**Single-seat rescue multicopter: product brief**

**Who and why**
- A rescue service company that builds and repairs its own field equipment.
- It needs an electric multicopter that carries one pilot on short flights where no vehicle gets through.

**Performance**
- Payload 100 kg, pilot included.
- Empty mass 160 kg with batteries.
- Laden hover for 12 minutes on no more than 50 kW.
- 89 V nominal supply, to suit our chargers.
- Peak thrust at least 1.4 times take-off weight.
- Rotor speed no more than 2,600 rpm, for noise.

**Size and handling**
- Flying footprint within 4.2 x 4.2 m.
- Prepared with hand tools, the body fits a van load space 3.0 m long, 1.3 m wide and 1.9 m high. Parts taken off may travel separately.
- Nothing exchanged in the field weighs over 20 kg.

**Safety**
- Loss of any one motor, controller or battery still allows a controlled landing.
- One stop control cuts all drives, whatever the software does.
- A level touchdown at 1.5 m/s does no damage.
- The restraint holds the pilot at 9 g forward.
- If the craft tips over, the structure above the pilot carries its weight at rest.

**Environment**
- Outdoors in rain, -10 to +40 °C.
- Electrical equipment to IP55 (IEC 60529).

**Volume and cost**
- 50 craft a year.
- Build cost under €70,000 each; tooling that serves only this craft under €60,000 in all.

**Maker**
- A general engineering firm with printing, woodworking, welding, machining, sheet metal, plastics forming and electronics assembly. Its suppliers cover castings, forgings, extrusions, mouldings, springs, laminates, motors and batteries.

# The design

**1. What the craft must lift and survive**

I size for 295 kg at take-off: 195 kg empty, which is over the target (see the check), and 100 kg of payload. The weight is 2.89 kN.

- Peak thrust: 1.14 kN an arm, or 1.58 times the weight.
- Touchdown at 1.5 m/s: ½ x 295 x 1.5² = 332 J.
- Restraint: 100 kg at 9 g is 8.8 kN.
- Tipped over: 2.89 kN on the hoop above the pilot.

**2. Eight rotors inside 4.2 m**

Four single rotors leave no balance when one stops. Eight 1.5 m rotors in a ring would need 5.4 m across. I therefore stack eight rotors in four coaxial pairs. The hubs are 1,700 mm apart lengthwise and 2,210 mm across, so the blades sweep 3.20 x 3.71 m. The lower rotor works in the upper one's wash, and that costs power.

**3. Two straight spars instead of a central cross**

Arms from a central joint would overhang 1,394 mm and run through the cabin. I put one spar ahead of the pilot's feet and one behind the seat, the rear one 200 mm higher. Each arm then overhangs its flange by 818 mm, and left and right bending balance in the spar.

- Root moment: 1.14 kN x 0.818 m = 0.93 kN m before the arm's own mass is counted. In free flight that mass relieves this to about 0.74 kN m.
- Arm, 80 x 2 mm 6061 tube: without that relief, the moment at the collar's mouth is 0.76 kN m. Over 9,320 mm³ that is 82 MPa.
- Spar, 90 x 4 mm: 0.74 kN m over 22,250 mm³ is 33 MPa. The gussets' welds govern, at about 60 MPa by estimate. Welded 6061 yields at about 110 MPa; fatigue at these welds must still be worked out.
- Joint: four M8 screws on a 156 mm circle. The upper and lower ones share the moment as 0.74 / 0.156 = 4.7 kN each.

Folding arms would keep a hinge and its play in this load path. These arms come off with four screws, and a plug in the root parts by itself.

**4. Turning a 1.5 m propeller at 2,600 rpm**

| Case | Torque needed |
|---|---|
| Laden hover | 28.4 N m above, 22.3 below |
| One battery out | 25.3 x 8/6 = 34 N m mean |
| Peak, upper rotor | 28.4 x (2600/2065)² = 45 N m |

The motor gives 32 N m continuously and 47 N m at peak. A small geared motor would add eight gearboxes, each a new way to lose a rotor. I use a direct-drive outrunner with a 154 x 40 mm stator. Two 6005 bearings, 36 mm apart, carry thrust and tilt. A slotted nut holds the shaft, so the same motor works standing or hanging.

The propellers are mahogany. There are 200 of each hand a year, and routing needs no mould. Disc springs clamp the hub with 10 kN, and I estimate that 6 to 14 kN remains as the wood shrinks or swells by 1 %. With friction of 0.3 at 28 mm radius, even 6 kN drives 50 N m, just over the motor's peak. That is too little to spare, so six drive bushes round the screws also key the hub to the bell. With no friction at all, each would press on the wood with 47 / 0.028 / 6 = 280 N. Over 10 x 10 mm that is 2.8 MPa, and mahogany bears about 7 across the grain. The hub is counterbored on both faces, so a propeller fits above or below.

**5. Four batteries, paired across the diagonals**

Twelve minutes at 50 kW takes 10 kWh. Four 89 V, 34 Ah packs hold 12.1 kWh and weigh 15.9 kg each. One large pack would break the 20 kg limit and be a single point of failure. Each pack feeds an upper and a lower motor on diagonal arms, turning opposite ways, so its loss leaves lift and torque balanced. Three packs stand ahead of the pilot's feet and one behind the seat, to balance the craft. Stainless firewalls close off the front packs, and a stainless shroud the rear one.

The stop button has four contacts, one in the circuit of each pack's two contactors, with a separate conduit for each lead.

**6. A frame that price decides**

A laminate hull and frame would be lighter. At 50 craft a year I judge that moulds and bought-out lay-up would not fit the price aim. A folded-sheet body loses its strength at the two door openings and the open belly. I use a TIG-welded truss of 6061 tube, mostly 25 mm square, and accept the mass.

The shell carries no arm or landing loads. It is 2.5 mm ASA, thermoformed in panels. Over 0.88 m and 30 K it moves 0.09 x 0.88 x 30 = 2.4 mm, so its openings at the collars allow 3 mm each way lengthwise.

**7. Legs with 48 mm of travel**

A rigid leg with 10 mm of give would stop the craft from 1.5 m/s at 11 g on average. I estimate that the frame's welds yield near 7 g. Each foot therefore stands on a 35 mm ram that slides 54 mm up a leaning leg, or 48 mm upright. A cellular polyurethane spring pushes back with 0.8 to 3 kN. If the force rises evenly, four springs store 4 x 1.9 kN x 0.054 m = 410 J. If the rotors have stopped lifting, the weight adds 2.89 kN x 0.048 m = 139 J to the 332 J, and friction must take the last 61 J. Standing, a leg carries 0.64 kN along its axis, less than the preload.

People will tread on the rails between the feet, so these are 35 x 2.5 mm tube. With rigid ends, a person of 100 kg at mid-span puts 0.98 kN x 1.135 m / 8 = 0.14 kN m on the welds. Over 1,940 mm³ that is 72 MPa, where a 22 x 1.5 mm tube would see 300. If the ends gave freely, mid-span would take twice as much, 144 MPa, but the tube isn't welded there and yields at about 240.

**Making**

- Frame tubes: sawn, notched, drilled and welded. Bushes are tapped after welding.
- Spar flanges, floor, tray and firewalls: laser cut; bulkhead, console and seat mount are also bent.
- Shell, seat and curved seam straps: thermoformed with draft, then trimmed and drilled.
- Collars: sand-cast A356 in T6, 200 a year. Casting gives the tapered ribs, and the bore and seats are machined.
- Pod halves: milled 6061. Both halves of a pair are the same piece.
- Bells, stator carriers and shafts: turned, then milled; shaft journals are ground.
- Ram guides and spring seats: turned acetal.
- Loom hooks and board covers: printed PA12.
- Bought: stators, magnet rings, controllers, packs, bearings, drive bushes, springs, connectors, harness, computers, switches and lamps.

**Cables**

Each motor has two 35 mm² aluminium leads and a bus lead, run inside the arm and spar. Peak current is 12.8 kW / 0.88 / 80 V = 182 A, under the 200 A fuse. Two separate 12 V buses feed all three flight computers.

**Assembly and service**

1. Weld and paint the frame, then fit springs and feet.
2. Bond the arm sockets into the spars; fit the floor, console, bulkhead, seat and looms.
3. Close the shell around the frame.
4. Build the motors, mount them on the arms, slide in the arms and screw down the collars.
5. Bolt the avionics tray and packs in from below.
6. Prove the stop circuit and motor directions, then fit the propellers.

Arms, packs and tray come out the way they went in.

**Check against the brief**

The doorway guards and the thicker arms that I call for are not in the model below yet. Its release waits for them, for the fatigue sum on the spars' welds, for the prices, and for the buyer's answers on mass, power and IP55.

- Payload 100 kg: the sizing case; to be tested.
- Empty mass 160 kg: **missed**, about 195 kg. Drives and rotors are 54, packs 64, the other pieces 70 and looms 7. At 160, the other pieces could weigh only 35, which calls for laminate; would the buyer accept 195, and what the guards and thicker arms add to it?
- Hover, 12 minutes and 50 kW: **missed** in heat by calculation, otherwise to be tested. 203 N m at 2,065 rpm and 88 % efficiency is 49.9 kW. From 15 to 40 °C the thinner air raises that by √(313/288), to 52 kW. Four ideal 1.5 m discs need 37 kW, so this asks a lot of the rotors. Power grows with mass to the power 1.5, so 50 kW leaves no room for more. About 8 kg for the heat, and whatever the thicker arms and the guards add, must come off the frame, or the buyer must allow more power.
- 89 V: met. 2,600 rpm: met, as the drive's peak speed.
- Thrust 1.4 times weight: 1.6 calculated; to be tested. At +40 °C it falls to 1.58 x 288/313 = 1.45, so the guards and thicker arms may add only about 10 kg unless the frame loses as much.
- Footprint: met, 3.20 x 3.71 m.
- Van: met with arms off, 2.72 x 1.07 x 1.71 m.
- 20 kg exchange limit: to be weighed. A complete arm is 17.9 kg by estimate, before its thicker wall.
- Loss of one motor, controller or battery: to be tested. 34 N m exceeds the continuous rating, so it allows a landing only.
- Stop control: met by circuit as long as one of each pack's two contactors opens; proved on each craft. A single contactor that welded shut would keep two motors fed, so a second stands in series with it, on the same stop contact. A weld in either is detected.
- Touchdown at 1.5 m/s: to be tested. I expect a limit near 2 m/s with the rotors still lifting.
- 9 g restraint and tipping over: to be tested as a whole frame.
- -10 to +40 °C: to be tested. The shell's clearances cover 30 K either side of the temperature at which it is fitted, but strong sun can heat it further. The packs need a test at both ends.
- IP55: **missed** at the motors, which are open. Varnish alone would leave their windings to the rain, so the stators are potted, and the bearings are sealed; would the buyer accept that, since closed motors run hotter? The potted motors' continuous 32 N m and the printed board covers are to be tested.
- Cost: neither the €70,000 build nor the €60,000 tooling is costed. Prices for the bought parts, the forming moulds and the collar's pattern must be in before release. Sawn tube, formed ASA, routed wood and repeated pieces serve it.

Other weak spots:

- The blades pass about 60 mm from the shell, within reach from the open doorways. Each doorway needs a guard that opens from inside and outside, clear of a stopped blade, with a switch that bars arming until it is shut.
- The pods should twist on their arms at 36 to 39 Hz, by estimate. Hover is 34 turns a second and peak 43, so the rotors run through this band as they speed up, and their balance matters. With a battery out they stay in it, at 34 x √(8/6) = 39. The arms need a thicker wall, to be worked out, that puts the band well above 43 but keeps their bending frequency, which rises too, below hover. A tap test on the craft must confirm both.

design.py (build123d, millimetres) builds the pieces and their assembly, and ends with product, the parts list, where each made piece names the folder of its shop programs. Its other words: bodies: what moves as one, the first standing still; joins: how the copies of a body hold; joints: a tree, each at 0 in the pose drawn; holds_by: the pair that keeps a setting, or hand, or load; stops: copies that meet at the end of a range; springs: their two ends; cables: drawn only; order: each copy with the way it comes from, and how far; show: about six seconds of the product at work; carries: the load of its use; yearly: how many are made in a year; spec: the ratings, loads, sizes and flows of such a product; drives: what moves each axis; tools: tool points with their payload; balances: it walks, flies, swims or balances; tolerances: datums, sizes and fits that matter, by piece. Part 1 of 4:

FILE: design.py
"""Single-seat rescue multicopter: four coaxial rotor pairs on two cross spars, a welded tube frame and a formed shell.

x runs aft, y to the aircraft's right, z up."""
import functools
import math
from collections import namedtuple

from build123d import *


X, Y, Z = Vector(1, 0, 0), Vector(0, 1, 0), Vector(0, 0, 1)
UP, DOWN = (Align.CENTER, Align.CENTER, Align.MIN), (Align.CENTER, Align.CENTER, Align.MAX)
SIDES = (-1, 1)  # left, right
CLEAR = {3: 3.4, 4: 4.5, 5: 5.5, 6: 6.6, 8: 9}  # clearance holes
PITCH = {3: 0.5, 4: 0.7, 5: 0.8, 6: 1, 8: 1.25}
BOND = 0.1  # glue line
SUNK_HEAD = 2.24  # ISO 10642, in thread diameters

# ---- Layout of the rotors
ARM_X, POD_Y, FRONT_Z, REAR_Z = 850, 1105, 800, 1000
SPARS = [(-ARM_X, FRONT_Z), (ARM_X, REAR_Z)]
# name, spar, side, turning of the upper rotor (1: anticlockwise from above), blade angles above and below
PODS = [("front left", 0, -1, -1, 7, 97), ("front right", 0, 1, 1, 46, 156), ("rear right", 1, 1, -1, 136, 22), ("rear left", 1, -1, 1, 8, 129)]
RATED_NM, PEAK_NM, PEAK_RPM = 32, 47, 2600  # laden hover takes 28 N m above and 22 below, at 2065 rpm; peak lifts 1.6 times the weight

# ---- Propeller, 59 x 20 in
HUB_T, PROP_PILOT, PROP_PCD, PROP_SCREWS = 26, 20, 56, 6
PLATE_D, PLATE_T = 76, 4
# Bushes round the screws, pressed into the bell, key the hub to it; the hub is counterbored on both faces, to fit above or below
DRIVE_BUSH, DRIVE_SEAT, DRIVE_FIT, DRIVE_PLAY, DRIVE_ROOM = (CLEAR[6], 10, 14), 4, 0.02, 0.1, 0.5  # bore, outside, length
# Disc springs (DIN 2093 A) under the screws clamp the wood with 10 kN, 3 MPa, which drives 80 N m by friction; 6 to 14 kN as it shrinks or swells by 1 %
DISC_D, DISC_BORE, DISC_T, DISC_CONE, DISC_SQUEEZE, DISCS_NESTED, DISC_LAND = 12.5, 6.2, 0.7, 0.3, 0.2, 3, 0.4
DISC_STACK_H = 3 * (DISCS_NESTED * DISC_T + DISC_CONE - DISC_SQUEEZE)
# radius, leading edge y and z, chord, blade angle, thickness, leading and trailing land, share of aerofoil
BLADE = [(0, 41, 0, 82, 0, 28, 14, 14, 0), (22, 41, 0, 82, 0, 28, 14, 14, 0), (45, 39, 0, 78, 0, 27.5, 13, 13, 0), (70, 37, 2, 76, 5, 23, 8, 8, 0.3),
         (100, 39, 6, 88, 14, 19.5, 4, 3.5, 0.75), (135, 43, 8, 110, 19, 17.5, 2.5, 2, 0.97), (175, 47, 8.5, 128, 20.5, 16.5, 2, 1.6, 1), (220, 49, 8, 133, 19, 15.5, 2, 1.6, 1),
         (280, 48, 7.5, 126, 16, 14, 2, 1.6, 1), (360, 44, 7, 112, 12.7, 12, 2, 1.6, 1), (450, 39, 6.5, 97, 10.2, 10.2, 2, 1.6, 1), (540, 33, 6, 83, 8.5, 8.6, 2, 1.6, 1),
         (620, 27, 6, 71, 7.4, 7.2, 1.8, 1.6, 1), (675, 23, 6, 63, 6.8, 6.2, 1.8, 1.6, 1), (708, 17, 5.8, 55, 6.5, 5.4, 1.8, 1.6, 1), (733, 3, 4.8, 40, 6.3, 4.4, 1.8, 1.6, 1), (750, -20, 3, 16, 6.2, 2.8, 1.8, 1.6, 1)]

# ---- Motor; z runs from the pod's deck to the propeller
MOTOR_D, MOTOR_H = 170, 80
STATOR_D, STATOR_BORE, STACK_Z, STACK_H, SLOTS, END_TURN = 154, 108, 15, 40, 24, 7
RING_BORE, RING_Z, MAGNETS, AIR_GAP = 164, 8, 28, 1
SKIRT_BORE, RING_FIT, RING_SCREWS, RING_SCREW_Z = 154, 0.08, 6, 62  # the ring is pressed on the bell's skirt and screwed to it
BEARING_BORE, BEARING_D, BEARING_W, INNER_RING_D = 25, 47, 12, 32  # 6005 with C4 play, of which the two tight seats take 0.02
BEARING_Z = (10, 46)
JOURNAL_D, BELL_BORE = BEARING_BORE + 0.01, BEARING_BORE - 0.03  # ground to k5; the bell is 0.04 tight on it
CARRIER_D, CARRIER_H, BOSS_D, SHOULDER_BORE = 112, BEARING_Z[1] + BEARING_W, 56, 42
CARRIER_FOOT_D, CARRIER_FOOT_H = 102, 12
SPIGOT_D, SPIGOT_H, SPIGOT_PLAY = 56, 3, 0.1
MOUNT_PCD = 84  # four M8
WELL_R, WELL_W, WELL_Z, WINDOW_W, WINDOW_ARC = 39, 22, 16, 18, 40  # the well inside the stator and its cooling ways
CARRIER_DRAIN_D = 5  # in a hanging motor, rain runs off the bearing's face into a cooling way
CARRIER_DRAIN_Z = BEARING_Z[0] - CARRIER_DRAIN_D / 2
FLUTE_R, FLUTE_DEPTH = 8, 2  # key flutes for the stator's noses
BELL_Z, BELL_SEAT_Z, BELL_RIM_Z, BELL_ROOT_Z, BELL_HUB_D, NOSE_D = 67, 69, 71, 72, 76, 31
VENTS = [(52, 13, 10, 12, 0), (70, 13, 10, 17, 18)]  # radius, width, count, arc, first angle
SHAFT_FLANGE_D, SHAFT_FLANGE_T, SHAFT_BORE, PILOT_H = 34, 4, 16, 20
NUT_D, NUT_PITCH, NUT_H, NUT_OUTSIDE, SHAFT_END_Z = 25, 1.5, 7, 38, -1  # DIN 981 lock nut KM 5
TAB_T, KEYWAY_W, KEYWAY_FLOOR = 1.25, 5, 10.3  # DIN 5406 tab washer MB 5
RELIEF_D, RELIEF_W, RELIEF_Z = 22.7, 2.5, 12
SPACER_D, SPACER_BORE = 30, 25.1

# ---- Pod; z runs from the arm's axis, y outward
POD_D, POD_FLAT, POD_H, POD_GAP, DECK_T = 166, 75, 55, 1, 5
EAR_W, EAR_END, EAR_T, EAR_R = 110, 100, 14, 10
RECESS_X, RECESS_RIM, RECESS_DEPTH, RECESS_R = (7, 40), 4, 10, 3  # in the ears' faces, between the ring round the arm and the screws' ribs
POD_WALL, POD_SIDE_WALL, POCKET_R = 3, 6, 9.5
POD_SCREW_X, POD_SCREW_Y, POD_SEAT_Z, POD_CBORE, POD_THREAD, POD_DRILL = 47.5, EAR_END - EAR_T / 2, 30, 11, 18, 24
LEAD_WINDOW_W, LEAD_WINDOW_H = 62, 14
PHASE_SLOT, PHASE_SLOT_R, PHASE_SLOT_AT = (13, 30), 4.5, (60, 18)
DRAIN_D, POD_PIN_HOLE, POD_PIN_DEPTH = 14, 8.1, 51  # air and rain pass the deck under the cooling ways; blind holes keep the pin in
ESC_L, ESC_H, ESC_T, ESC_BODY_T, ESC_SCREWS = 136, 64, 55, 38, (48, 48)

# ---- Arm, collar and spar
ARM_D, ARM_WALL, STUB = 80, 2, 50  # the collar carries the arm; the stub, loose in the spar, leads the arm's plug into its socket
CONNECTOR_D, CONNECTOR_REACH, CONNECTOR_BACK, CONNECTOR_FLOAT = 56, 27, 25, 1.2  # the plug's nose, its way into the socket, the length of each body
LEAD_HOLE, PIN_D, PIN_HOLE = 36, 8, 7.98
SPAR_D, SPAR_WALL, SPAR_END, SPAR_HOLE_Y = 90, 4, 287, 36
SPAR_DRAIN_D = 5  # rain that follows the leads into a spar runs out under its middle
ARM_ROOT, ARM_TIP = SPAR_END - STUB, POD_Y + EAR_END
LUG_R, LUG_W, LUG_T, FLANGE_T, FLANGE_D = 78, 28, 19, 15, 124  # at peak thrust a lug carries 4.7 kN, with about 60 MPa at its rib; A356 yields at 90 as cast, and at 165 in T6
SHELL_ROOM, LUG_BOSS_D, SPOT_D, SHELL_SLIDE = 3.6, 20, 22, 6  # the collar stands on bosses; the shell slides on them as it warms
HARD_WASHER = (8.4, 21, 4)  # DIN 7349; a screw's 14 kN of preload puts 50 MPa on its seat, and 56 on its boss
SPAR_RING_D, SPAR_RING_ROOT = 108, 20
# A gusset behind the upper and the lower lug leads the arm's 740 N m into the spar: about 60 MPa at the welds, which yield at 110
SPAR_GUSSET_T, SPAR_GUSSET_L, SPAR_GUSSET_H, SPAR_GUSSET_HEEL, SPAR_GUSSET_TOE, SPAR_GUSSET_KNEE = 8, 130, 44, 10, 2, (8, 65, 100)
BEAD_ROOM, TAP_NOTCH = 5, (10, 8)  # the gusset clears the flange's weld and the tap
COLLAR_Y, COLLAR_L, COLLAR_BORE, COLLAR_PIN_Z = SPAR_END + SHELL_ROOM, 145, ARM_D + 4 * BOND, 125
ARM_PINS = [(COLLAR_Y + COLLAR_PIN_Z, Y), (POD_Y - POD_SCREW_Y, X)]
ARM_DRAIN_D, ARM_DRAIN_Y = 5, POD_Y + 65  # rain that passes the lead bushes runs out into the pod; through both walls, so the tube fits either way up
COLLAR_CONE = [(FLANGE_D / 2, 0), (FLANGE_D / 2 - 0.3, LUG_T), (55, LUG_T + 5), (50, 38), (46, COLLAR_L)]
GUSSET_T, GUSSET_R, GUSSET_H = 7, 67, 105
COLLAR_RELIEF_D, COLLAR_RELIEF_L, COLLAR_RELIEF_TAPER = 96, 56, 40

# ---- Frame: the pillars and the hoop show
TUBE, TUBE_WALL, VENT_D = 25, 1.5, 3
BUSH_D, BUSH_HOLE, BEARER_Y, PLUG_DEPTH = 16, 16.25, 150, 12  # a bush is welded into each bolt hole, dressed flush and tapped M8
HALF = TUBE / 2
SQUARE, WIDE, TALL, SLIM = ("box", TUBE, TUBE, TUBE_WALL), ("box", 50, TUBE, 2), ("box", TUBE, 40, TUBE_WALL), ("box", 20, 20, 1.5)
STOUT = ("box", TUBE, TUBE, 2.5)  # where the frame twists most when a pack drops out
LEG_TUBE, RAIL_TUBE, TIE_TUBE, PILLAR_TUBE = ("tube", 45, 45, 1.5), ("tube", 35, 35, 2.5), ("tube", 22, 22, 1.5), ("tube", 25, 25, 1.5)  # the rails serve as steps
TRUSS_Y, LOW_Z, HIGH_Z = 240, 590, 900
FLOOR_Z, UNDER_Z, INSIDE_Y = LOW_Z + HALF, LOW_Z - HALF, TRUSS_Y - HALF
LEG_X, BRACE_REACH, PACK_SPAN, MIDDLE_X, HOOP_X = (-545, 590), 240, 216, -30, 445
BRACE_X = (LEG_X[0] + BRACE_REACH, LEG_X[1] - BRACE_REACH)
CROSS_X = [LEG_X[0] - PACK_SPAN, BRACE_X[0], MIDDLE_X, BRACE_X[1], HOOP_X, LEG_X[1] + PACK_SPAN]
BOLT_Y = (-155, -40, 40, 155)  # one hole pattern in all floor tubes
PACK_Y = (-150, 0, 150)  # three packs ahead of the feet and one behind the seat bring the loaded centre of mass to the middle
PACK_BOLT_Y = [y + bolt for y in PACK_Y for bolt in BOLT_Y[1:3]]
HOOP_Z, HOOP_Y, DASH_Z, DASH_Y, BROW_X, BROW_Z, BROW_Y = 1650, 112, 1307, 152, 12.5, 1642.5, 126
PILLAR_FOOT, PILLAR_HEAD = Vector(LEG_X[0] + HALF, 155, 1310), Vector(BROW_X - HALF, 112, 1643)
ROOF_RAIL_Y, STAY_Z = 91, 1641
BACKREST_Y, ANCHOR_Z = 75, 1320  # the pilot sits ahead of the hoop, with the straps' anchors 630 above the cushion
STRUT_FOOT_X = (-581, 620)
BULKHEAD_NUT_Z, FOOT_BAR_Z, HOOK_Z = (645, 815), 745, 829
LAP_ANCHOR_X, LAP_ANGLE, LAP_RUN, BELT_HOLE = 405, 50, 180, 50  # the lap belt rises from the lower longerons, beside a post, through the seat's sides to the hips
PANEL_NUT_GRID, WALL_NUT_Z, LINER_NUT_Z, FIREWALL_NUT_Y = (180, 20), (937, 1385, 1590), 795, 140
SILL_X, SILL_T, SILL_W, SILL_LEG, SILL_LIP, SILL_PROUD = (-290, 310), 2, 30, 78, 20, 1  # it takes the pilot's weight off the door's edge
STANDOFF_D, STANDOFF_L, STANDOFF_THREAD, SIDE_SCREW_Z, ROOF_SCREW_X = 18, 36.9, 14, 850, 70

# ---- Landing gear
LEG_LEAN, LEG_SPREAD, RAIL_Z, TIE_Z, BRACE_Z, BRACE_Y = 28, 503, 80, 74, 140, 120
FOOT, FOOT_T, FOOT_Y, SOLE_T = 90, 4, 490, 6
SOLE_SCREWS, SOLE_SINK = (66, 66), 12  # the soles slide inward as the legs shorten; the heads lie deep, for wear
# Each foot stands on a ram that slides up its leg against a cellular spring, from 0.8 to 3 kN. With the friction of guides and soles the four take 560 J:
# the laden craft touches down at 2 m/s with 6.5 g, and the frame's welds yield at 7. Standing, it rests on the preload. Places are measured up the leg from the ground
RAM_TUBE, STROKE, RAM_TOP, GUIDE_S, GUIDE_L, GUIDE_PIN_S, SLIDE_PLAY = ("tube", 35, 35, 1.5), 54, 180, 78, 56, 125, 0.3
LEG_SPRING_D, LEG_SPRING_FREE, LEG_SPRING_L = 38, 150, 128
PISTON_T, PISTON_SPIGOT, PISTON_PIN, PISTON_FIT = 8, 14, 5, 0.06
LEG_BORE, RAM_BORE = (section[1] - 2 * section[3] for section in (LEG_TUBE, RAM_TUBE))
SPRING_S = (RAM_TOP + PISTON_T, RAM_TOP + PISTON_T + LEG_SPRING_L)
LEG_PINS = (GUIDE_PIN_S, SPRING_S[1] + PISTON_T + PISTON_PIN)
LEG_PIN_L, LEG_PIN_TAPER = 50, (1.8, 0.75)  # ISO 8752; the tapered ends stand out of the leg, whose walls grip the full diameter

# ---- Shell. Each line of the loft is (x, value, blend length) from nose to tail.
NOSE_X, TAIL_X, WALL = -1325, 1335, 2.5
NOSE_SEAM, CABIN_SEAM, TAIL_SEAM, ROOF_SEAM = -1040, -55, 1040, 1592  # panels that fit the router
SEAM_GAP = 0.18  # room for the trimmed edges, filled with cement
STRAP_W, STRAP_T, STRAP_GAP = 30, 2, 0.15  # a strap behind each seam lines the panels up and carries the joint
ROOF_STRAP_X, SPINE_STRAP_X, CABIN_STRAP_Z = 520, 738, (660, 900)
PAD_Y, ARM_HOLE = SPAR_END + (SHELL_ROOM + WALL) / 2, ARM_D + SHELL_SLIDE
HOOD_ANGLE, HOOD_FALL, HOOD_FOOT = 33, 2.5, (-1217, 935)
DRAFT = math.tan(math.radians(HOOD_FALL)) / math.cos(math.radians(HOOD_ANGLE))  # the halves fall away from the centre line
ROOF_Z, RIM_FRONT, RIM_REAR, LEDGE_END = 1702, (-1306, 942), (-1130, 1030), -1198


def hood(x):
    return HOOD_FOOT[1] + math.tan(math.radians(HOOD_ANGLE)) * (x - HOOD_FOOT[0])


def rim(x):
    return RIM_FRONT[1] + (RIM_REAR[1] - RIM_FRONT[1]) * (x - RIM_FRONT[0]) / (RIM_REAR[0] - RIM_FRONT[0])


DECK = [(NOSE_X, 922), (*RIM_FRONT, 10), (*RIM_REAR, 20), (-1058, hood(-1058), 12), (-572, hood(-572), 18), (-480, 1362, 20), (-90, 1646, 20), (12, ROOF_Z, 12),
        (470, ROOF_Z, 40), (565, 1650, 40), (1205, 1058, 30), (1290, 1026, 20), (TAIL_X, 900)]
SPINE = [(NOSE_X, 0), (RIM_FRONT[0], 0, 10), (LEDGE_END, hood(LEDGE_END) - rim(LEDGE_END), 10), (RIM_REAR[0], hood(RIM_REAR[0]) - RIM_REAR[1], 20), (-1058, 0, 12),
         (550, 0, 24), (662, 90, 24), (890, 40, 22), (935, 0, 22), (TAIL_X, 0)]  # the middle strip above the deck: nose scoop and dorsal spine
STRIP_Y = [(NOSE_X, 110), (-1298, 142, 16), (-1200, 148, 20), (-1090, 161, 20), (-1000, 150, 40), (-600, 140, 50), (0, 70, 50), (560, 66, 50), (700, 45, 50), (920, 40, 20), (1040, 90, 20), (1290, 84, 20), (TAIL_X, 50)]
STEP_W = [(NOSE_X, 14), (-100, 14, 50), (500, 22, 50), (680, 40, 50), (920, 34, 30), (1040, 14, 30), (TAIL_X, 14)]
EDGE_Y = [(NOSE_X, 151), (-1298, 176, 16), (-1090, 199, 40), (-560, 184, 40), (-56, 142, 30), (20, 121, 25), (540, 126, 60), (880, 120, 60), (1020, 142, 30), (1290, 140, 25), (TAIL_X, 104)]
EDGE_ROUND = [(NOSE_X, 16), (1200, 16, 40), (1290, 26, 20), (TAIL_X, 26)]
SHOULDER_Y = [(NOSE_X, 162), (-1296, 187, 18), (-1050, 228, 100), (-540, 246, 80), (0, 176, 80), (520, 192, 80), (920, 222, 120), (1280, 166, 40), (TAIL_X, 128)]
SHOULDER_DROP = [(NOSE_X, 11), (-1250, 40, 50), (-1000, 105, 120), (1200, 110, 80), (TAIL_X, 50)]
WAIST_Y = [(NOSE_X, 164), (-1296, 190, 18), (-1120, 248, 100), (-900, 286, 110), (-600, 292, 120), (480, 292, 120), (960, 288, 150), (1280, 178, 50), (TAIL_X, 134)]
WAIST_TOP = [(NOSE_X, 904), (-1200, 862, 80), (-1000, 850, 100), (-500, 1000, 150), (400, 990, 150), (850, 1130, 120), (1280, 880, 50), (TAIL_X, 820)]
WAIST_LOW = [(NOSE_X, 896), (-1200, 790, 80), (-1000, 680, 120), (-760, 570, 130), (780, 560, 150), (1050, 750, 120), (TAIL_X, 770)]
BELLY_Y = [(NOSE_X, 146), (-1200, 152, 80), (-800, 262, 130), (800, 262, 120), (1280, 140, 50), (TAIL_X, 115)]
KEEL = [(NOSE_X, 876), (-1200, 718, 60), (-1040, 612, 90), (-800, 526, 130), (0, 520, 200), (810, 500, 110), (1080, 655, 130), (1300, 688, 30), (TAIL_X, 720)]
RIDGE = [(NOSE_X, 0), (-1190, 0, 20), (-1130, 1, 20), (-400, 1, 20), (-150, 0, 20), (620, 0, 20), (700, 1, 20), (980, 1, 20), (1020, 0, 18), (TAIL_X, 0)]
PADS = [(-875, 850, 150, 152, 0.68), (ARM_X, REAR_Z, 95, 95, 1.9)]  # flats under the collars, the front one a fender: x, z, half sizes, fade
SCALLOP_X, SCALLOP_Z, SCALLOP_R, SCALLOP_DEPTH, SCALLOP_END = 690, 1300, 190, 22, 1020  # hollow behind the door
DOOR = [(-503, 1700, 0), (-503, 1342, 30), (-410, 987, 170), (445, 936, 125), (414, ROOF_SEAM + 10, 45), (200, ROOF_SEAM + 10, 0), (200, 1700, 0)]  # x, z, radius
COWL_X, COWL_CORNER = -548, (-486, 205)
BELLY_CUT, BELLY_CUT_Y, HATCH, HATCH_Y = (-782, 826), 252, (-1015, -675), 98
WINDOW_X, WINDOW_Y, PANE_LAP, PANE_T = (62, 404), 65, 12, 2
CHIN_X, CHIN_W, CHIN_Z, CHIN_R = -1202, 166, (640, 770), 14
ANTENNA_AT, ANTENNA_L, ANTENNA_STUD, CAMERA_Z, CAMERA_D = (-520, 1236), 150, 12, 820, 16
NOSE_LAMP_X, CHIN_LAMP_Z, TAIL_LAMP_Z, LAMP_HOLE = -1258, 680, 797, 8
LOUVRE_T, ROOF_CORNER = 0.8, 25
LOUVRE_X, FIN_L, LOUVRE_S, LOUVRE_Y, LOUVRE_SCREW_S, LOUVRE_SCREW_Y = -1085, 590, (30, 510), 154, (90, 470), 118  # s runs up the hood
FIN_T, FIN_PITCH, FINS, FIN_NOSE_H, FIN_KNEE, FIN_TAB, FIN_TAB_S, TAB_PLAY = 8, 58.5, 6, 24, (511, 54), 30, (100, 440), 0.15
FIN_BOND, FIN_SLIDE = 1, 0.7  # the fins lie on a bed of elastic polyurethane adhesive, and their tabs slide in the metal base as they warm
TAIL_FIN_PITCH, TAIL_FINS, TAIL_FIN_X, TAIL_TAB, TAIL_TAB_Z, TAIL_VENT = 57.5, 5, 1056, 25, (1088, 1152), (24, 90)
TAIL_FIN_TOP = [(1143, 1203), (1303, 1062), (1336, 1020), (1347, 896)]

# ---- Cabin and bays
FIREWALL_T, LINER_T, BACK_WALL_T, THIN, FLOOR_T, PANEL_T, TRAY_T, MOUNT_T, CONSOLE_T, SHEET_CORNER = 0.4, 0.8, 1.2, 1.5, 2, 2, 2, 3, 3, 3
RIVET_NUT_HOLE, RIVET_NUT_HEAD, WASHER_T = 7, 1, {5: 1, 6: 1.6}
DECK_Z = FLOOR_Z + FLOOR_T
PACK, PACK_BASE_T, TONGUE_W, BOLT_EDGE = (172, 146, 350), 8, 30, 12  # a pack goes up between two tubes and is bolted from below
PACK_X = (LEG_X[0] - PACK_SPAN / 2, LEG_X[1] + PACK_SPAN / 2)
OUTLET_X, OUTLET_D, OUTLET_H = (-55, 45), 32, 34  # an angle plug for each of a pack's two motors
PACK_SOCKETS, CHARGE_AT, BURST_AT = [(-28, -50), (-28, 50)], (-55, -35), (-55, 35)  # control and tap on top; charge socket and burst vent in the base
# The rear pack stands in a stainless shroud that is open only to the ground, with a ceramic mat toward the avionics. Its plugs' holes and its corners are filled with fire-stop
SHROUD, SHROUD_LAP, SHROUD_FOOT, SHROUD_GAP, PLUG_ROOM, FIRE_MAT = (190, 152, 327.5), 14, 26, 2, 4, (310, 140, 10)
FLOOR_X, FLOOR_Y = (LEG_X[0] + HALF, MIDDLE_X + HALF), INSIDE_Y - 5
DUCT, DUCT_X, DUCT_WINDOW_X = 16, (-486, 410), (-250, -62)
HOOK_T, HOOK_W, HOOK_ROOM, HOOK_DROP, HOOK_LIP = 3, 24, 25.5, 67, 1.5
BULKHEAD_X, BULKHEAD_Z, BULKHEAD_LIP = [x + HALF + RIVET_NUT_HEAD for x in (LEG_X[0], HOOP_X)], (609, 881), 16
GROMMET_HOLE, GROMMET_Y, GROMMET_Z = 20, 72, 680
FIREWALL_Y, FIREWALL_Z, FIREWALL_ROOM, FIREWALL_GROMMETS = 285, (605, 886), 2, [(-GROMMET_Y, 990), (0, 1185)]  # edges and loom notches are filled with fire-stop
MOUNT_H, MOUNT_WEB_Y, MOUNT_SCREW_GRID = 30, 130, (210, 220)
SEAT_Z, SEAT_T, SEAT_LEAN, SEAT_KNEE, SEAT_HALF, SEAT_R, SEAT_DRAFT = FLOOR_Z + MOUNT_H, 4, 22, 330, 200, 45, 5
LINER_X, LINER_Z, BACK_WALL = (-502, HOOP_X + HALF), (745, 855), ((922, 160), (1605, 100))  # back wall: height, half width
SEAT_RIM = ((12, 658), (426, 872))
CUSHION_T, SEAT_CUSHION, BACK_CUSHION, HEAD_CUSHION = 25, (270, 290), (160, 250), (160, 180)  # two layers of slow foam under the pilot take up a hard landing
BACK_CUSHION_Z, HEAD_CUSHION_Z = (1035, 1200), 1490
CONSOLE_W, CONSOLE_H, CONSOLE_FOOT = 110, 190, 40
STICK_X, STICK_HOLE, STICK_SCREWS, SWITCH_HOLE = -158, 44, (48, 48), 22.3
KEY_AT, ARM_AT = (-232, -27), (-232, 27)
STOP_Z, GUARD_W, GUARD_T, GUARD_RIM, GUARD_H, GUARD_SHELF, GUARD_SWING = 735, 60, 2, 10, 46, 12, 90  # the stop button faces aft, below the flying hand, under a lid that must be lifted first
CONDUIT_D, CONDUIT_WALL, CONDUIT_HOLE, CONDUIT_Z, CONDUIT_Y, CONDUIT_END = 8, 1, 12, 623, (-27, 9, 27, -9), 6  # a tube for each pack's stop lead, under the seat's mount
PANEL_W, PANEL_DROP, PANEL_L, PANEL_TILT, VESA, RADIO_SCREWS = 230, 42, 150, 18, 75, 140
BAY_X, BAY_L = 512.5, 102  # computers, hubs and backup batteries stand on a tray that is bolted under the frame
BOARD, BOARD_T, BOARD_HOLES, BOARD_Y, BOARD_Z, STANDOFF_H = (90, 66), 1.6, (82, 58), (-150, 50, 150, -50), 822, 8  # one board for each pack; those of one diagonal are no neighbours
BOARD_PLUGS = {"left bus": (24, 26.8, 11.1, 8.5), "right bus": (-24, 26.8, 11.1, 8.5), "pack": (0, 25, 11.9, 12.9), "stop": (-18, -27, 7.1, 8.2)}  # JST JWPF headers: middle and size
HEADER_H, HEADER_ROOM, COVER_H, COVER_WALL, COVER_ROOM, COVER_BOSS = 16, 0.5, 7, 2, 1, 7
GASKET_T, GASKET_W, GASKET_SQUEEZE = 2, 4, 0.6
CONVERTER, CONVERTER_Y, CONVERTER_Z, UNIT_SCREWS = (100, 46, 26), 140, 735, 80
HUB, HUB_Y, HUB_PITCH, BACKUP, BACKUP_Y = (100, 76, 24), 127, (22, 17), (100, 40, 40), 200
COMPUTER, COMPUTER_Y, DAMPER_T = (92, 46, 30), (-52, 0, 52), 6
RADAR_X, RADAR_SCREWS, UNIT_THREAD = -168, 50, 10


# ================================================================ helpers

def facing(point, way, along=None):
    """A place at point whose z axis is way."""
    way = Vector(way).normalized()
    along = Vector(along) if along else (X if abs(way.X) < 0.9 else Y)
    return Location(Plane(Vector(point), x_dir=along - way * along.dot(way), z_dir=way))


def spot(place, *point):
    return (place * Pos(*point)).position


def way_of(place, way=Z):
    return spot(place, *way) - place.position


def grid(across, along):
    return [(a * across / 2, b * along / 2) for a in SIDES for b in SIDES]


def circle(diameter, count, first=0):
    return [(diameter / 2 * math.cos(a), diameter / 2 * math.sin(a)) for a in (math.radians(first + 360 * k / count) for k in range(count))]


def turned(*profile):
    """The solid that the outline (radius, z) sweeps about z."""
    with BuildPart() as part:
        with BuildSketch(Plane.XZ):
            Polygon(*profile, align=None)
        revolve(axis=Axis.Z)
    return part.part


def rounded(corners):
    """A flat outline through corners (u, v, radius)."""
    with BuildSketch() as outline:
        Polygon(*[c[:2] for c in corners], align=None)
        for u, v, radius in corners:
            if radius:
                fillet(outline.vertices().sort_by_distance((u, v, 0))[0], radius)
    return outline.sketch


Strip = namedtuple("Strip", "points thickness length")  # bent sheet: the underside's corners (y, z), the metal to their left, along x


def bent(strip):
    """Sheet folded along x, with an inside radius of one thickness."""
    points, t = [Vector(*p) for p in strip.points], strip.thickness
    ways = [(b - a).normalized() for a, b in zip(points, points[1:])]
    lefts = [Z.cross(w) for w in ways]
    mitres = [lefts[0], *((a + b) / (1 + a.dot(b)) for a, b in zip(lefts, lefts[1:])), lefts[-1]]
    turns = [0, *(math.copysign(1, a.cross(b).Z) for a, b in zip(ways, ways[1:])), 0]
    under = [(p.X, p.Y, abs(k) * t * (1.5 + k / 2)) for p, k in zip(points, turns)]
    over = [(p.X + m.X * t, p.Y + m.Y * t, abs(k) * t * (1.5 - k / 2)) for p, m, k in zip(points, mitres, turns)]
    with BuildPart() as sheet:
        extrude(Plane.YZ * rounded(under + over[::-1]), strip.length / 2, both=True)
        fillet(sheet.edges().filter_by(GeomType.LINE).filter_by(lambda e: abs(e.length - t) < 1e-4), SHEET_CORNER)
    return sheet.part


def plate(width, length, thickness, corner):
    with BuildPart() as part:
        with BuildSketch():
            RectangleRounded(width, length, corner)
        extrude(amount=thickness)
    return part.part


# ================================================================ propeller

def blade_section(radius, lead_y, lead_z, chord, angle, thickness, lead_land, trail_land, foil):
    """A cambered aerofoil, leading toward +y, that fills out to the hub's rounded bar where foil is 0."""
    sides = {1: [], -1: []}
    for k in range(13):
        c = (1 - math.cos(math.pi * k / 12)) / 2
        land = lead_land + (trail_land - lead_land) * c
        swell = foil * 2.6 * math.sqrt(c) * (1 - c) + (1 - foil) * (1 - abs(2 * c - 1) ** 6)
        middle = lead_z - c * chord * math.tan(math.radians(angle)) + foil * 0.14 * chord * c * (1 - c)
        for side, points in sides.items():
            points.append(Vector(radius, lead_y - c * chord, middle + side * (land + (thickness - land) * swell) / 2))
    upper, lower = (Edge.make_spline(sides[s], parameters=list(range(13))) for s in (1, -1))
    return Wire([upper, Edge.make_line(sides[1][-1], sides[-1][-1]), lower, Edge.make_line(sides[-1][0], sides[1][0])])


@functools.cache
def blade():
    return Solid.make_loft([blade_section(*row) for row in BLADE])


@functools.cache
def make_anticlockwise_propeller():
    with BuildPart() as propeller:
        with PolarLocations(0, 2):
            add(blade())
        split(bisect_by=Plane.XY.offset(HUB_T / 2), keep=Keep.BOTTOM)  # the hub's two seats
        with Locations((0, 0, -HUB_T / 2)):
            Box(1.6 * PLATE_D, 1.6 * PLATE_D, 10, align=DOWN, mode=Mode.SUBTRACT)
        Hole(PROP_PILOT / 2)
        with Locations(*circle(PROP_PCD, PROP_SCREWS)):
            Hole(CLEAR[6] / 2)
        with Locations(*[(x, y, s * HUB_T / 2) for s in SIDES for x, y in circle(PROP_PCD, PROP_SCREWS)]):
            Cylinder(DRIVE_BUSH[1] / 2 + DRIVE_PLAY, 2 * (DRIVE_BUSH[2] - DRIVE_SEAT + DRIVE_ROOM), mode=Mode.SUBTRACT)
    return propeller.part


def make_clockwise_propeller():
    return mirror(make_anticlockwise_propeller(), Plane.XZ)


def make_disc_spring_stack():
    """Three sets of nested discs, turn about, as fitted."""
    outer, inner, nest, cone = DISC_D / 2, DISC_BORE / 2, DISCS_NESTED * DISC_T, DISC_CONE - DISC_SQUEEZE
    return turned((outer - DISC_LAND, 0), (outer, 0), (outer, nest), (inner + DISC_LAND, nest + cone), (outer, nest + 2 * cone), (outer, DISC_STACK_H - cone), (inner + DISC_LAND, DISC_STACK_H),
                  (inner, DISC_STACK_H), (inner, 2 * nest + 3 * cone), (outer - DISC_LAND, 2 * (nest + cone)), (inner, 2 * nest + cone), (inner, cone))


def make_propeller_plate():
    with BuildPart() as disc:
        Cylinder(PLATE_D / 2, PLATE_T, align=UP)
        Hole(PROP_PILOT / 2)
        with Locations(*circle(PROP_PCD, PROP_SCREWS)):
            Hole(CLEAR[6] / 2)
    return disc.part


# ================================================================ motor

def flutes(diameter, count, first=0):
    return circle(diameter + 2 * (FLUTE_R - FLUTE_DEPTH), count, first)


def arc_slots(radius, width, count, arc, first):
    with BuildSketch() as slots:
        for k in range(count):
            SlotArc(CenterArc((0, 0), radius, first + 360 * k / count - arc / 2, arc, mode=Mode.PRIVATE), width)
    return slots.sketch


DRUM_D, DRUM_TOP = STATOR_BORE - 0.04, STACK_Z + STACK_H + 1
CARRIER_OUTSIDE = [((SPIGOT_D - SPIGOT_PLAY) / 2 - 0.5, -SPIGOT_H), ((SPIGOT_D - SPIGOT_PLAY) / 2, 0.5 - SPIGOT_H), ((SPIGOT_D - SPIGOT_PLAY) / 2, 0),
                   (CARRIER_FOOT_D / 2, 0), (CARRIER_FOOT_D / 2, CARRIER_FOOT_H), (CARRIER_D / 2, CARRIER_FOOT_H),
                   (CARRIER_D / 2, STACK_Z), (DRUM_D / 2, STACK_Z), (DRUM_D / 2, DRUM_TOP - 1), (DRUM_D / 2 - 1, DRUM_TOP), (BOSS_D / 2, DRUM_TOP), (BOSS_D / 2, CARRIER_H)]
SEAT_RADIUS = (BEARING_D - 0.02) / 2  # 47 N7
CARRIER_INSIDE = [(SEAT_RADIUS + 0.5, CARRIER_H), (SEAT_RADIUS, CARRIER_H - 0.5), (SEAT_RADIUS, BEARING_Z[1]), (SHOULDER_BORE / 2, BEARING_Z[1]),
                  (SHOULDER_BORE / 2, BEARING_Z[0] + BEARING_W), (SEAT_RADIUS, BEARING_Z[0] + BEARING_W), (SEAT_RADIUS, 0.5 - SPIGOT_H), (SEAT_RADIUS + 0.5, -SPIGOT_H)]


def make_stator_carrier():
    with BuildPart() as carrier:
        add(turned(*CARRIER_OUTSIDE, *CARRIER_INSIDE))
        with BuildSketch(Plane.XY.offset(WELL_Z)):
            Circle(WELL_R + WELL_W / 2)
            Circle(WELL_R - WELL_W / 2, mode=Mode.SUBTRACT)
        extrude(amount=CARRIER_H, mode=Mode.SUBTRACT)
        extrude(arc_slots(WELL_R, WINDOW_W, 4, WINDOW_ARC, 0), CARRIER_H, mode=Mode.SUBTRACT)
        with Locations(*circle(MOUNT_PCD, 4, 45)):
            Hole(4)
        with Locations(*[(x, y, STACK_Z) for x, y in flutes(STATOR_BORE, 2, 45)]):
            Cylinder(FLUTE_R, CARRIER_H, align=UP, mode=Mode.SUBTRACT)
        with Locations(facing((0, 0, CARRIER_DRAIN_Z), Y)):
            Cylinder(CARRIER_DRAIN_D / 2, CARRIER_D / 2, align=UP, mode=Mode.SUBTRACT)
    return carrier.part


def make_stator():
    yoke, shoe = STATOR_BORE / 2 + 6, STATOR_D / 2 - 2.5
    with BuildPart() as stator:
        with BuildSketch(Plane.XY.offset(STACK_Z)):
            Circle(STATOR_D / 2)
            Circle(shoe, mode=Mode.SUBTRACT)
            with PolarLocations(shoe, SLOTS, 180 / SLOTS):
                Rectangle(8, 3, mode=Mode.SUBTRACT)  # slot mouths
            with PolarLocations((yoke + shoe) / 2, SLOTS):
                Rectangle(shoe - yoke + 2, 8)  # teeth
            Circle(yoke)
            Circle(STATOR_BORE / 2, mode=Mode.SUBTRACT)
            with Locations(*flutes(STATOR_BORE, 2, 45)):
                noses = Circle(FLUTE_R - BOND, mode=Mode.PRIVATE)
            add(noses & Circle(yoke, mode=Mode.PRIVATE))
        extrude(amount=STACK_H)
        with BuildSketch(Plane.YZ.offset(yoke - 0.5), mode=Mode.PRIVATE) as turns:
            with Locations((0, STACK_Z + STACK_H / 2)):
                RectangleRounded(14.6, STACK_H + 2 * END_TURN, 6)
        coil = extrude(turns.sketch, shoe - yoke - 0.5, mode=Mode.PRIVATE)
        with PolarLocations(0, SLOTS):
            add(coil)
    return stator.part


def ring_screws(diameter):
    return [facing((x, y, RING_SCREW_Z), (x, y, 0), Z) for x, y in circle(diameter, RING_SCREWS)]


def make_magnet_ring():
    face = STATOR_D / 2 + AIR_GAP
    with BuildPart() as ring:
        add(turned((RING_BORE / 2, RING_Z), (MOTOR_D / 2 - 1, RING_Z), (MOTOR_D / 2, RING_Z + 1), (MOTOR_D / 2, BELL_SEAT_Z), (RING_BORE / 2, BELL_SEAT_Z)))
        with Locations((0, 0, STACK_Z)), PolarLocations(face + 2.25, MAGNETS):
            Box(4.5, 14, STACK_H, align=UP)
        with Locations(*ring_screws(MOTOR_D)):
            CounterSinkHole(CLEAR[3] / 2, SUNK_HEAD * 3 / 2, 4, counter_sink_angle=90)
    return ring.part


RIM_D = RING_BORE + RING_FIT
BELL_SKIRT = [(RIM_D / 2 - 0.5, CARRIER_H), (RIM_D / 2, CARRIER_H + 0.5), (RIM_D / 2, BELL_SEAT_Z), (MOTOR_D / 2, BELL_SEAT_Z)]
BELL_OVER = [(MOTOR_D / 2, BELL_RIM_Z - 0.8), (MOTOR_D / 2 - 0.8, BELL_RIM_Z), (BELL_HUB_D / 2 + 4, BELL_ROOT_Z), (BELL_HUB_D / 2, BELL_ROOT_Z + 4), (BELL_HUB_D / 2, MOTOR_H)]
BELL_INSIDE = [(SHAFT_FLANGE_D / 2 + 0.5, MOTOR_H), (SHAFT_FLANGE_D / 2 + 0.5, MOTOR_H - SHAFT_FLANGE_T - 0.5), (BELL_BORE / 2 + 0.6, MOTOR_H - SHAFT_FLANGE_T - 0.5),
               (BELL_BORE / 2, MOTOR_H - SHAFT_FLANGE_T - 1.1), (BELL_BORE / 2, CARRIER_H)]


def make_bell():
    with BuildPart() as bell:
        add(turned(*BELL_SKIRT, *BELL_OVER, *BELL_INSIDE))
        with BuildSketch(Plane.XY.offset(CARRIER_H)):
            Circle(SKIRT_BORE / 2)
            Circle(NOSE_D / 2, mode=Mode.SUBTRACT)
        extrude(amount=BELL_Z - CARRIER_H, mode=Mode.SUBTRACT)
        for vents in VENTS:
            extrude(arc_slots(*vents), MOTOR_H, mode=Mode.SUBTRACT)
        with Locations(*ring_screws(RIM_D + 1)):
            Hole(1.5, RIM_D - SKIRT_BORE)
        with Locations(*[(x, y, MOTOR_H) for x, y in circle(PROP_PCD, PROP_SCREWS)]):
            CounterBoreHole(3, (DRIVE_BUSH[1] - DRIVE_FIT) / 2, DRIVE_SEAT)
    return bell.part


FLANGE_Z, PILOT_D = MOTOR_H - SHAFT_FLANGE_T - 0.5, PROP_PILOT - 0.1
SHAFT_LOWER = [(NUT_D / 2 - 1.2, SHAFT_END_Z), (NUT_D / 2, SHAFT_END_Z + 1.2), (NUT_D / 2, RELIEF_Z - RELIEF_W), (RELIEF_D / 2, RELIEF_Z - RELIEF_W), (RELIEF_D / 2, RELIEF_Z),
               (JOURNAL_D / 2 - 0.5, RELIEF_Z), (JOURNAL_D / 2, RELIEF_Z + 0.5), (JOURNAL_D / 2, FLANGE_Z), (SHAFT_FLANGE_D / 2, FLANGE_Z)]
SHAFT_UPPER = [(SHAFT_FLANGE_D / 2, FLANGE_Z + SHAFT_FLANGE_T), (PILOT_D / 2, FLANGE_Z + SHAFT_FLANGE_T), (PILOT_D / 2, MOTOR_H + PILOT_H - 1), (PILOT_D / 2 - 1, MOTOR_H + PILOT_H)]


def make_shaft():
    with BuildPart() as shaft:
        add(turned((0, SHAFT_END_Z), *SHAFT_LOWER, *SHAFT_UPPER, (0, MOTOR_H + PILOT_H)))
        Hole(SHAFT_BORE / 2)
        with BuildSketch(Plane.YZ.offset(KEYWAY_FLOOR)):
            SlotCenterPoint((0, SHAFT_END_Z), (0, RELIEF_Z - KEYWAY_W / 2), KEYWAY_W)
        extrude(amount=KEYWAY_W, mode=Mode.SUBTRACT)
    return shaft.part


def make_shaft_nut():
    r = NUT_OUTSIDE / 2
    with BuildPart() as nut:
        add(turned((NUT_D / 2, 0), (INNER_RING_D / 2, 0), (r, 1.7), (r, NUT_H), (NUT_D / 2, NUT_H)))
        with PolarLocations(r, 4):
            Box(4, KEYWAY_W, NUT_H, align=UP, mode=Mode.SUBTRACT)
    return nut.part


def make_tab_washer():
    """Its tongue lies in the shaft's keyway, and one tab is folded into a slot of the nut."""
    r, tab = NUT_OUTSIDE / 2, KEYWAY_W - 0.3
    with BuildPart() as washer:
        with BuildSketch():
            Circle(INNER_RING_D / 2)
            with PolarLocations(r - 2, 13):
                Rectangle(4, tab)
            Circle(NUT_D / 2 + 0.05, mode=Mode.SUBTRACT)
            with Locations((KEYWAY_FLOOR + 2.2, 0)):
                Rectangle(4, tab)
        extrude(amount=TAB_T)
        with Locations((r - TAB_T / 2, 0)):
            Box(TAB_T, tab, 4, align=UP)
    return washer.part


SPACER_L = BEARING_Z[1] - BEARING_Z[0] - BEARING_W


def make_bearing_spacer():
    with BuildPart() as spacer:
        Cylinder(SPACER_D / 2, SPACER_L, align=UP)
        Hole(SPACER_BORE / 2)
        chamfer(spacer.edges().filter_by(GeomType.CIRCLE).group_by(SortBy.RADIUS)[0], 0.4)
    return spacer.part


def make_bearing_inner_ring():
    return turned((BEARING_BORE / 2, 0), (INNER_RING_D / 2, 0), (INNER_RING_D / 2, BEARING_W), (BEARING_BORE / 2, BEARING_W))


def make_bearing_outer_ring():
    inner, lip, outer = INNER_RING_D / 2 + 0.1, SHOULDER_BORE / 2 - 1, BEARING_D / 2
    return turned((inner, 0.3), (lip, 0.3), (lip, 0), (outer - 0.5, 0), (outer, 0.5), (outer, BEARING_W - 0.5), (outer - 0.5, BEARING_W), (lip, BEARING_W), (lip, BEARING_W - 0.3), (inner, BEARING_W - 0.3))


# ================================================================ pod, arm and collar

def pod_outline():
    with BuildSketch() as outline:
        Circle(POD_D / 2)
        Rectangle(2 * POD_FLAT, POD_D, mode=Mode.INTERSECT)
        Rectangle(EAR_W, 2 * EAR_END)
        fillet(outline.vertices().filter_by(lambda v: abs(v.X) < EAR_W / 2 + 1 and abs(v.Y) < EAR_END - 1), EAR_R)
        fillet(outline.vertices().filter_by(lambda v: abs(v.Y) > EAR_END - 1), 3)
    return outline.sketch


def pod_pocket():
    with BuildSketch() as pocket:
        Circle(POD_D / 2 - POD_WALL)
        Rectangle(2 * (POD_FLAT - POD_SIDE_WALL), POD_D, mode=Mode.INTERSECT)
        Rectangle(EAR_W - 2 * POD_WALL, 2 * (EAR_END - EAR_T))
        fillet(pocket.vertices(), POCKET_R)
    return pocket.sketch


def ear_recesses():
    """Seen along the arm, with y up."""
    with BuildSketch() as recesses:
        with Locations(*[(s * sum(RECESS_X) / 2, 0) for s in SIDES]):
            Rectangle(RECESS_X[1] - RECESS_X[0], POD_H - RECESS_RIM, align=(Align.CENTER, Align.MIN))
        Circle(ARM_D / 2 + RECESS_RIM, mode=Mode.SUBTRACT)
        fillet(recesses.vertices(), RECESS_R)
    return recesses.sketch


def make_pod_half():
    """Upper and lower half are one piece: turned over, its tapped holes meet the other's clearance holes."""
    with BuildPart() as half:
        extrude(Pos(0, 0, POD_GAP / 2) * pod_outline(), POD_H - POD_GAP / 2)
        extrude(pod_pocket(), POD_H - DECK_T, mode=Mode.SUBTRACT)
        Cylinder(ARM_D / 2, 2 * EAR_END, rotation=(90, 0, 0), mode=Mode.SUBTRACT)
        for s in SIDES:
            extrude(Plane.XZ.offset(s * EAR_END) * ear_recesses(), RECESS_DEPTH, dir=Y * s, mode=Mode.SUBTRACT)
        Box(2 * POD_FLAT, LEAD_WINDOW_W, LEAD_WINDOW_H, align=UP, mode=Mode.SUBTRACT)
        with Locations((0, 0, POD_H)):
            CounterSinkHole(SPIGOT_D / 2, SPIGOT_D / 2 + 0.6, counter_sink_angle=90)
            with Locations(*circle(MOUNT_PCD, 4, 45)):
                Hole(CLEAR[8] / 2)
            with Locations(*[(-POD_SCREW_X, s * POD_SCREW_Y) for s in SIDES]):
                CounterBoreHole(CLEAR[6] / 2, POD_CBORE / 2, POD_H - POD_SEAT_Z)
            with Locations(*circle(2 * WELL_R, 4)):
                Hole(DRAIN_D / 2, DECK_T)
        with Locations((0, -POD_SCREW_Y)):
            Cylinder(POD_PIN_HOLE / 2, POD_PIN_DEPTH, align=UP, mode=Mode.SUBTRACT)
        with Locations(*[(POD_SCREW_X, s * POD_SCREW_Y) for s in SIDES]):
            Cylinder(3, POD_THREAD, align=UP, mode=Mode.SUBTRACT)
            Cylinder((6 - PITCH[6]) / 2, POD_DRILL, align=UP, mode=Mode.SUBTRACT)
        with BuildSketch(Plane.XY.offset(POD_H)):
            with Locations(PHASE_SLOT_AT):
                RectangleRounded(*PHASE_SLOT, PHASE_SLOT_R)
        extrude(amount=-DECK_T, mode=Mode.SUBTRACT)
        with Locations(*[(0, s * ESC_SCREWS[0] / 2, ESC_SCREWS[1] / 2) for s in SIDES]):
            Cylinder(2, 2 * POD_FLAT, rotation=(0, 90, 0), mode=Mode.SUBTRACT)
    return half.part


def make_motor_controller():
    """Its back is z = 0; x runs along the arm."""
    with BuildPart() as controller:
        add(plate(ESC_L, ESC_H, ESC_BODY_T, 4))
        with Locations((0, 0, ESC_BODY_T)), GridLocations(8, 0, 17, 1):
            Box(3, ESC_H - 8, ESC_T - ESC_BODY_T, align=UP)
        with Locations(*[(x, y, ESC_T) for x, y in grid(*ESC_SCREWS)]):
            CounterBoreHole(CLEAR[4] / 2, 5.5, ESC_T - ESC_BODY_T)
    return controller.part


def make_arm():
    """Along z from the root; x is upright. The collar's pin lies level, where bending strains the tube least."""
    with BuildPart() as arm:
        Cylinder(ARM_D / 2, ARM_TIP - ARM_ROOT, align=UP)
        Hole(ARM_D / 2 - ARM_WALL)
        with Locations(*[facing((0, 0, y - ARM_ROOT), way) for y, way in ARM_PINS]):
            Cylinder(PIN_HOLE / 2, ARM_D + 2, mode=Mode.SUBTRACT)
        with Locations((0, 0, POD_Y - ARM_ROOT)):
            Cylinder(LEAD_HOLE / 2, ARM_D + 2, rotation=(90, 0, 0), mode=Mode.SUBTRACT)
        with Locations(facing((0, 0, ARM_DRAIN_Y - ARM_ROOT), X)):
            Cylinder(ARM_DRAIN_D / 2, ARM_D + 2, mode=Mode.SUBTRACT)
    return arm.part


def make_arm_plug():
    bore = ARM_D / 2 - ARM_WALL - BOND
    return turned((0, -8), (bore - 3, -8), (bore - 3, 1.5), (ARM_D / 2 - 0.5, 1.5), (ARM_D / 2 - 0.5, 0), (bore, 0), (bore, -17), (bore - 1, -18), (bore - 3, -18), (bore - 3, -10.5), (0, -10.5))


def connector_nose(room=0):
    with BuildSketch() as nose:
        Circle(CONNECTOR_D / 2 + room)
        with Locations((CONNECTOR_D / 2, 0)):
            Rectangle(8 + 2 * room, 8 + 2 * room)  # key
    return nose.sketch


def make_arm_connector():
    """The arm's root is z = 0. Four power and eight signal contacts float in its nose."""
    bore = ARM_D / 2 - ARM_WALL - BOND
    with BuildPart() as plug:
        add(turned((0, -2), (ARM_D / 2 - 2, -2), (ARM_D / 2 - 0.5, -0.5), (ARM_D / 2 - 0.5, 0), (bore, 0), (bore, CONNECTOR_BACK - 1), (bore - 1, CONNECTOR_BACK), (0, CONNECTOR_BACK)))
        extrude(connector_nose(), -CONNECTOR_REACH)
        chamfer(plug.edges().group_by(Axis.Z)[0], 1)
    return plug.part


def make_arm_socket():
    """Drawn about the arm's root. It is bonded into the spar on a gauge that stands for the arm."""
    with BuildPart() as socket:
        with Locations((0, 0, -3)):
            Cylinder(SPAR_D / 2 - SPAR_WALL - 2 * BOND, CONNECTOR_REACH + CONNECTOR_BACK - 3, align=DOWN)
        chamfer(socket.edges().group_by(Axis.Z)[0], 1)
        extrude(connector_nose(CONNECTOR_FLOAT), -CONNECTOR_REACH, mode=Mode.SUBTRACT)
    return socket.part


def lugged(diameter, width, root=10):
    """A disc with four lugs, the outline of collar and spar flange."""
    with BuildSketch() as outline:
        Circle(diameter / 2)
        for turn in (0, 90):
            SlotCenterToCenter(2 * LUG_R, width, rotation=turn)
        fillet(outline.vertices().filter_by(lambda v: math.hypot(v.X, v.Y) < diameter / 2 + 0.1), root)
    return outline.sketch

def collar_casting(extra=0):
    """The collar as cast, without its bore; extra is stock at the mouth."""
    with BuildPart() as casting:
        loft([lugged(FLANGE_D, LUG_W), Pos(0, 0, LUG_T) * lugged(FLANGE_D - 0.6, LUG_W - 0.6)])
        add(turned((0, 1), (FLANGE_D / 2 - 1, 1), (FLANGE_D / 2 - 1, LUG_T), *COLLAR_CONE[2:-1], (COLLAR_CONE[-1][0], COLLAR_L + extra), (0, COLLAR_L + extra)))
        for turn in (0, 90):
            with BuildSketch(Plane.XY.offset(LUG_T - 1)):
                RectangleRounded(2 * GUSSET_R, GUSSET_T + 2, 3, rotation=turn)
            with BuildSketch(Plane.XY.offset(GUSSET_H)):
                RectangleRounded(2 * COLLAR_CONE[-1][0], GUSSET_T - 2, 2, rotation=turn)
            loft()
        fillet([edge for edge in casting.faces().filter_by(GeomType.CONE).edges() if edge.geom_type not in (GeomType.LINE, GeomType.CIRCLE)], 2)
    return casting.part


def make_collar():
    """z runs outward from the lugs' back; x is upright."""
    with BuildPart() as collar:
        add(collar_casting())
        with Locations(*circle(2 * LUG_R, 4)):
            Cylinder(LUG_BOSS_D / 2, SHELL_ROOM, align=DOWN)
            with Locations((0, 0, LUG_T + 1)):
                CounterBoreHole(CLEAR[8] / 2, SPOT_D / 2, 2)
        with Locations((0, 0, COLLAR_L)):
            CounterSinkHole(COLLAR_BORE / 2, COLLAR_BORE / 2 + 1, counter_sink_angle=90)
        add(turned((0, 0), (COLLAR_RELIEF_D / 2, 0), (COLLAR_RELIEF_D / 2, COLLAR_RELIEF_L - COLLAR_RELIEF_TAPER), (COLLAR_BORE / 2, COLLAR_RELIEF_L), (0, COLLAR_RELIEF_L)), mode=Mode.SUBTRACT)
        with Locations((0, 0, COLLAR_PIN_Z)):
            Cylinder(PIN_HOLE / 2, FLANGE_D, rotation=(90, 0, 0), mode=Mode.SUBTRACT)
    return collar.part


def make_spar():
    """Along z; the cable holes look along +x, and the drain along +y, which is down."""
    with BuildPart() as spar:
        Cylinder(SPAR_D / 2, 2 * SPAR_END)
        Hole(SPAR_D / 2 - SPAR_WALL)
        with Locations(*[(0, 0, s * SPAR_HOLE_Y) for s in SIDES]):
            Cylinder(LEAD_HOLE / 2, SPAR_D, rotation=(0, 90, 0), align=UP, mode=Mode.SUBTRACT)
        with Locations(facing((0, 0, 0), Y)):
            Cylinder(SPAR_DRAIN_D / 2, SPAR_D, align=UP, mode=Mode.SUBTRACT)
    return spar.part


def make_spar_flange():
    with BuildPart() as flange:
        extrude(lugged(SPAR_RING_D, LUG_W, SPAR_RING_ROOT), FLANGE_T)
        Hole(SPAR_D / 2 + 0.2)
        with Locations(*circle(2 * LUG_R, 4)):
            Hole(4)
    return flange.part


def make_spar_gusset():
    """Drawn flat: x stands off the spar, y runs along it from the flange's back."""
    with BuildPart() as gusset:
        with BuildSketch():
            add(rounded([(BEAD_ROOM, 0, 0), (SPAR_GUSSET_H, 0, 0), (SPAR_GUSSET_H, SPAR_GUSSET_HEEL, 4), SPAR_GUSSET_KNEE, (SPAR_GUSSET_TOE, SPAR_GUSSET_L, 0), (0, SPAR_GUSSET_L, 0), (0, BEAD_ROOM, 0)]))
            with Locations((LUG_R - SPAR_D / 2, 0)):
                SlotOverall(2 * TAP_NOTCH[1], TAP_NOTCH[0], rotation=90, mode=Mode.SUBTRACT)
        extrude(amount=SPAR_GUSSET_T)
    return gusset.part


# ================================================================ frame and landing gear

Notch = namedtuple("Notch", "d axis")  # an end that is fitted to a round tube
# A tube from a to b. start, end: the normal of a flat cut through that point, or a Notch about it. side: where its width lies.
# holes: (distance from a or a point in the tube, direction in the tube, diameter, through both walls)
Member = namedtuple("Member", "section a b start end side holes", defaults=(Y, ()))


def place_of(member):
    along = (member.b - member.a).normalized()
    return Location(Plane(member.a, x_dir=along, z_dir=along.cross(member.side)))


def local(member, way):
    return way_of(place_of(member).inverse(), way)


def holes_of(member):
    """Its own holes, or else a vent for welding."""
    holes = member.holes or [((member.b - member.a).length / 2, -Z, VENT_D, False)]
    return [(Vector(at) if isinstance(at, tuple) else X * at, *rest) for at, *rest in holes]


def cut_tube(member, vented=True):
    kind, width, height, wall = member.section
    length = (member.b - member.a).length
    with BuildPart() as tube:
        with BuildSketch(Plane.YZ.offset(-2 * height)):
            if kind == "box":
                Rectangle(width, height)
                Rectangle(width - 2 * wall, height - 2 * wall, mode=Mode.SUBTRACT)
            else:
                Circle(width / 2)
                Circle(width / 2 - wall, mode=Mode.SUBTRACT)
        extrude(amount=length + 4 * height)
        for cut, at, inward in ((member.start, 0, 1), (member.end, length, -1)):
            normal = X if isinstance(cut, Notch) else local(member, cut)
            split(bisect_by=Plane((at, 0, 0), z_dir=normal * math.copysign(1, normal.X * inward)))
            if isinstance(cut, Notch):
                with Locations(facing((at, 0, 0), local(member, cut.axis))):
                    Cylinder(cut.d / 2, 4 * cut.d, mode=Mode.SUBTRACT)
        for at, way, d, both in holes_of(member) * vented:
            with Locations(facing(at, way)):
                Cylinder(d / 2, 2 * max(width, height), align=Align.CENTER if both else UP, mode=Mode.SUBTRACT)
    return tube.part


def truss(x0, z0, x1, z1, start, end, section=SQUARE, holes=()):
    return Member(section, Vector(x0, 0, z0), Vector(x1, 0, z1), start, end, Y, holes)


def across(section, half, holes=()):
    return Member(section, Y * -half, Y * half, Y, Y, -X, holes)


def leg_point(x, side, z):
    return Vector(x, side * (LEG_SPREAD - z * math.tan(math.radians(LEG_LEAN))), z)


def leg_notch(side):
    return Notch(LEG_TUBE[1], leg_point(0, side, 1) - leg_point(0, side, 0))


SPAR_NOTCH, TOP_Z, POST_Z = Notch(SPAR_D, Y), HIGH_Z + HALF, HIGH_Z - HALF
LOWER_LONGERON = truss(CROSS_X[0] - HALF, LOW_Z, CROSS_X[-1] + HALF, LOW_Z, X, X, holes=[(LAP_ANCHOR_X - CROSS_X[0] + HALF, Y, BUSH_HOLE, True)])
UPPER_LONGERON = truss(LEG_X[0] - HALF, HIGH_Z, LEG_X[1] + HALF, HIGH_Z, X, X)
PACK_TUBE, FLOOR_TUBE, LEG_BEAM = (across(section, INSIDE_Y, [(INSIDE_Y + y, Z, BUSH_HOLE, True) for y in bolts]) for section, bolts in ((SQUARE, PACK_BOLT_Y), (SQUARE, BOLT_Y), (WIDE, PACK_Y)))
CROSS_TUBE = across(SQUARE, INSIDE_Y, [(INSIDE_Y + s * FIREWALL_NUT_Y, Y, RIVET_NUT_HOLE, False) for s in SIDES])
FRONT_BEARER, REAR_BEARER = truss(LEG_X[0] + WIDE[1] / 2, LOW_Z, CROSS_X[1] - HALF, LOW_Z, X, X), truss(CROSS_X[1] + HALF, LOW_Z, CROSS_X[2] - HALF, LOW_Z, X, X)
POST = truss(0, FLOOR_Z, 0, POST_Z, Z, Z, holes=[(z - FLOOR_Z, Y, RIVET_NUT_HOLE, True) for z in (HOOK_Z, LINER_NUT_Z)])
BULKHEAD_POST = POST._replace(holes=[*POST.holes, *[(z - FLOOR_Z, -Z, RIVET_NUT_HOLE, False) for z in BULKHEAD_NUT_Z]])
FRONT_DIAGONAL, REAR_DIAGONAL = truss(-480, POST_Z, -95, FLOOR_Z, Z, Z), truss(85, FLOOR_Z, 268, POST_Z, Z, Z)
LINER_NUT_RUN = (FRONT_DIAGONAL.b - FRONT_DIAGONAL.a) * (POST_Z - LINER_NUT_Z) / (POST_Z - FLOOR_Z)
FRONT_DIAGONAL = FRONT_DIAGONAL._replace(holes=[(LINER_NUT_RUN.length, Y, RIVET_NUT_HOLE, True)])
UPPER_NOSE_STRUT, LOWER_NOSE_STRUT = truss(LEG_X[0] - HALF, HIGH_Z, *SPARS[0], X, SPAR_NOTCH, STOUT), truss(STRUT_FOOT_X[0], FLOOR_Z, *SPARS[0], Z, SPAR_NOTCH, STOUT)
NOSE_STRUT_WAY = (LOWER_NOSE_STRUT.b - LOWER_NOSE_STRUT.a).normalized()
HANGER_Z = FLOOR_Z + ((CROSS_X[0] - STRUT_FOOT_X[0]) * NOSE_STRUT_WAY.Z + HALF) / NOSE_STRUT_WAY.X
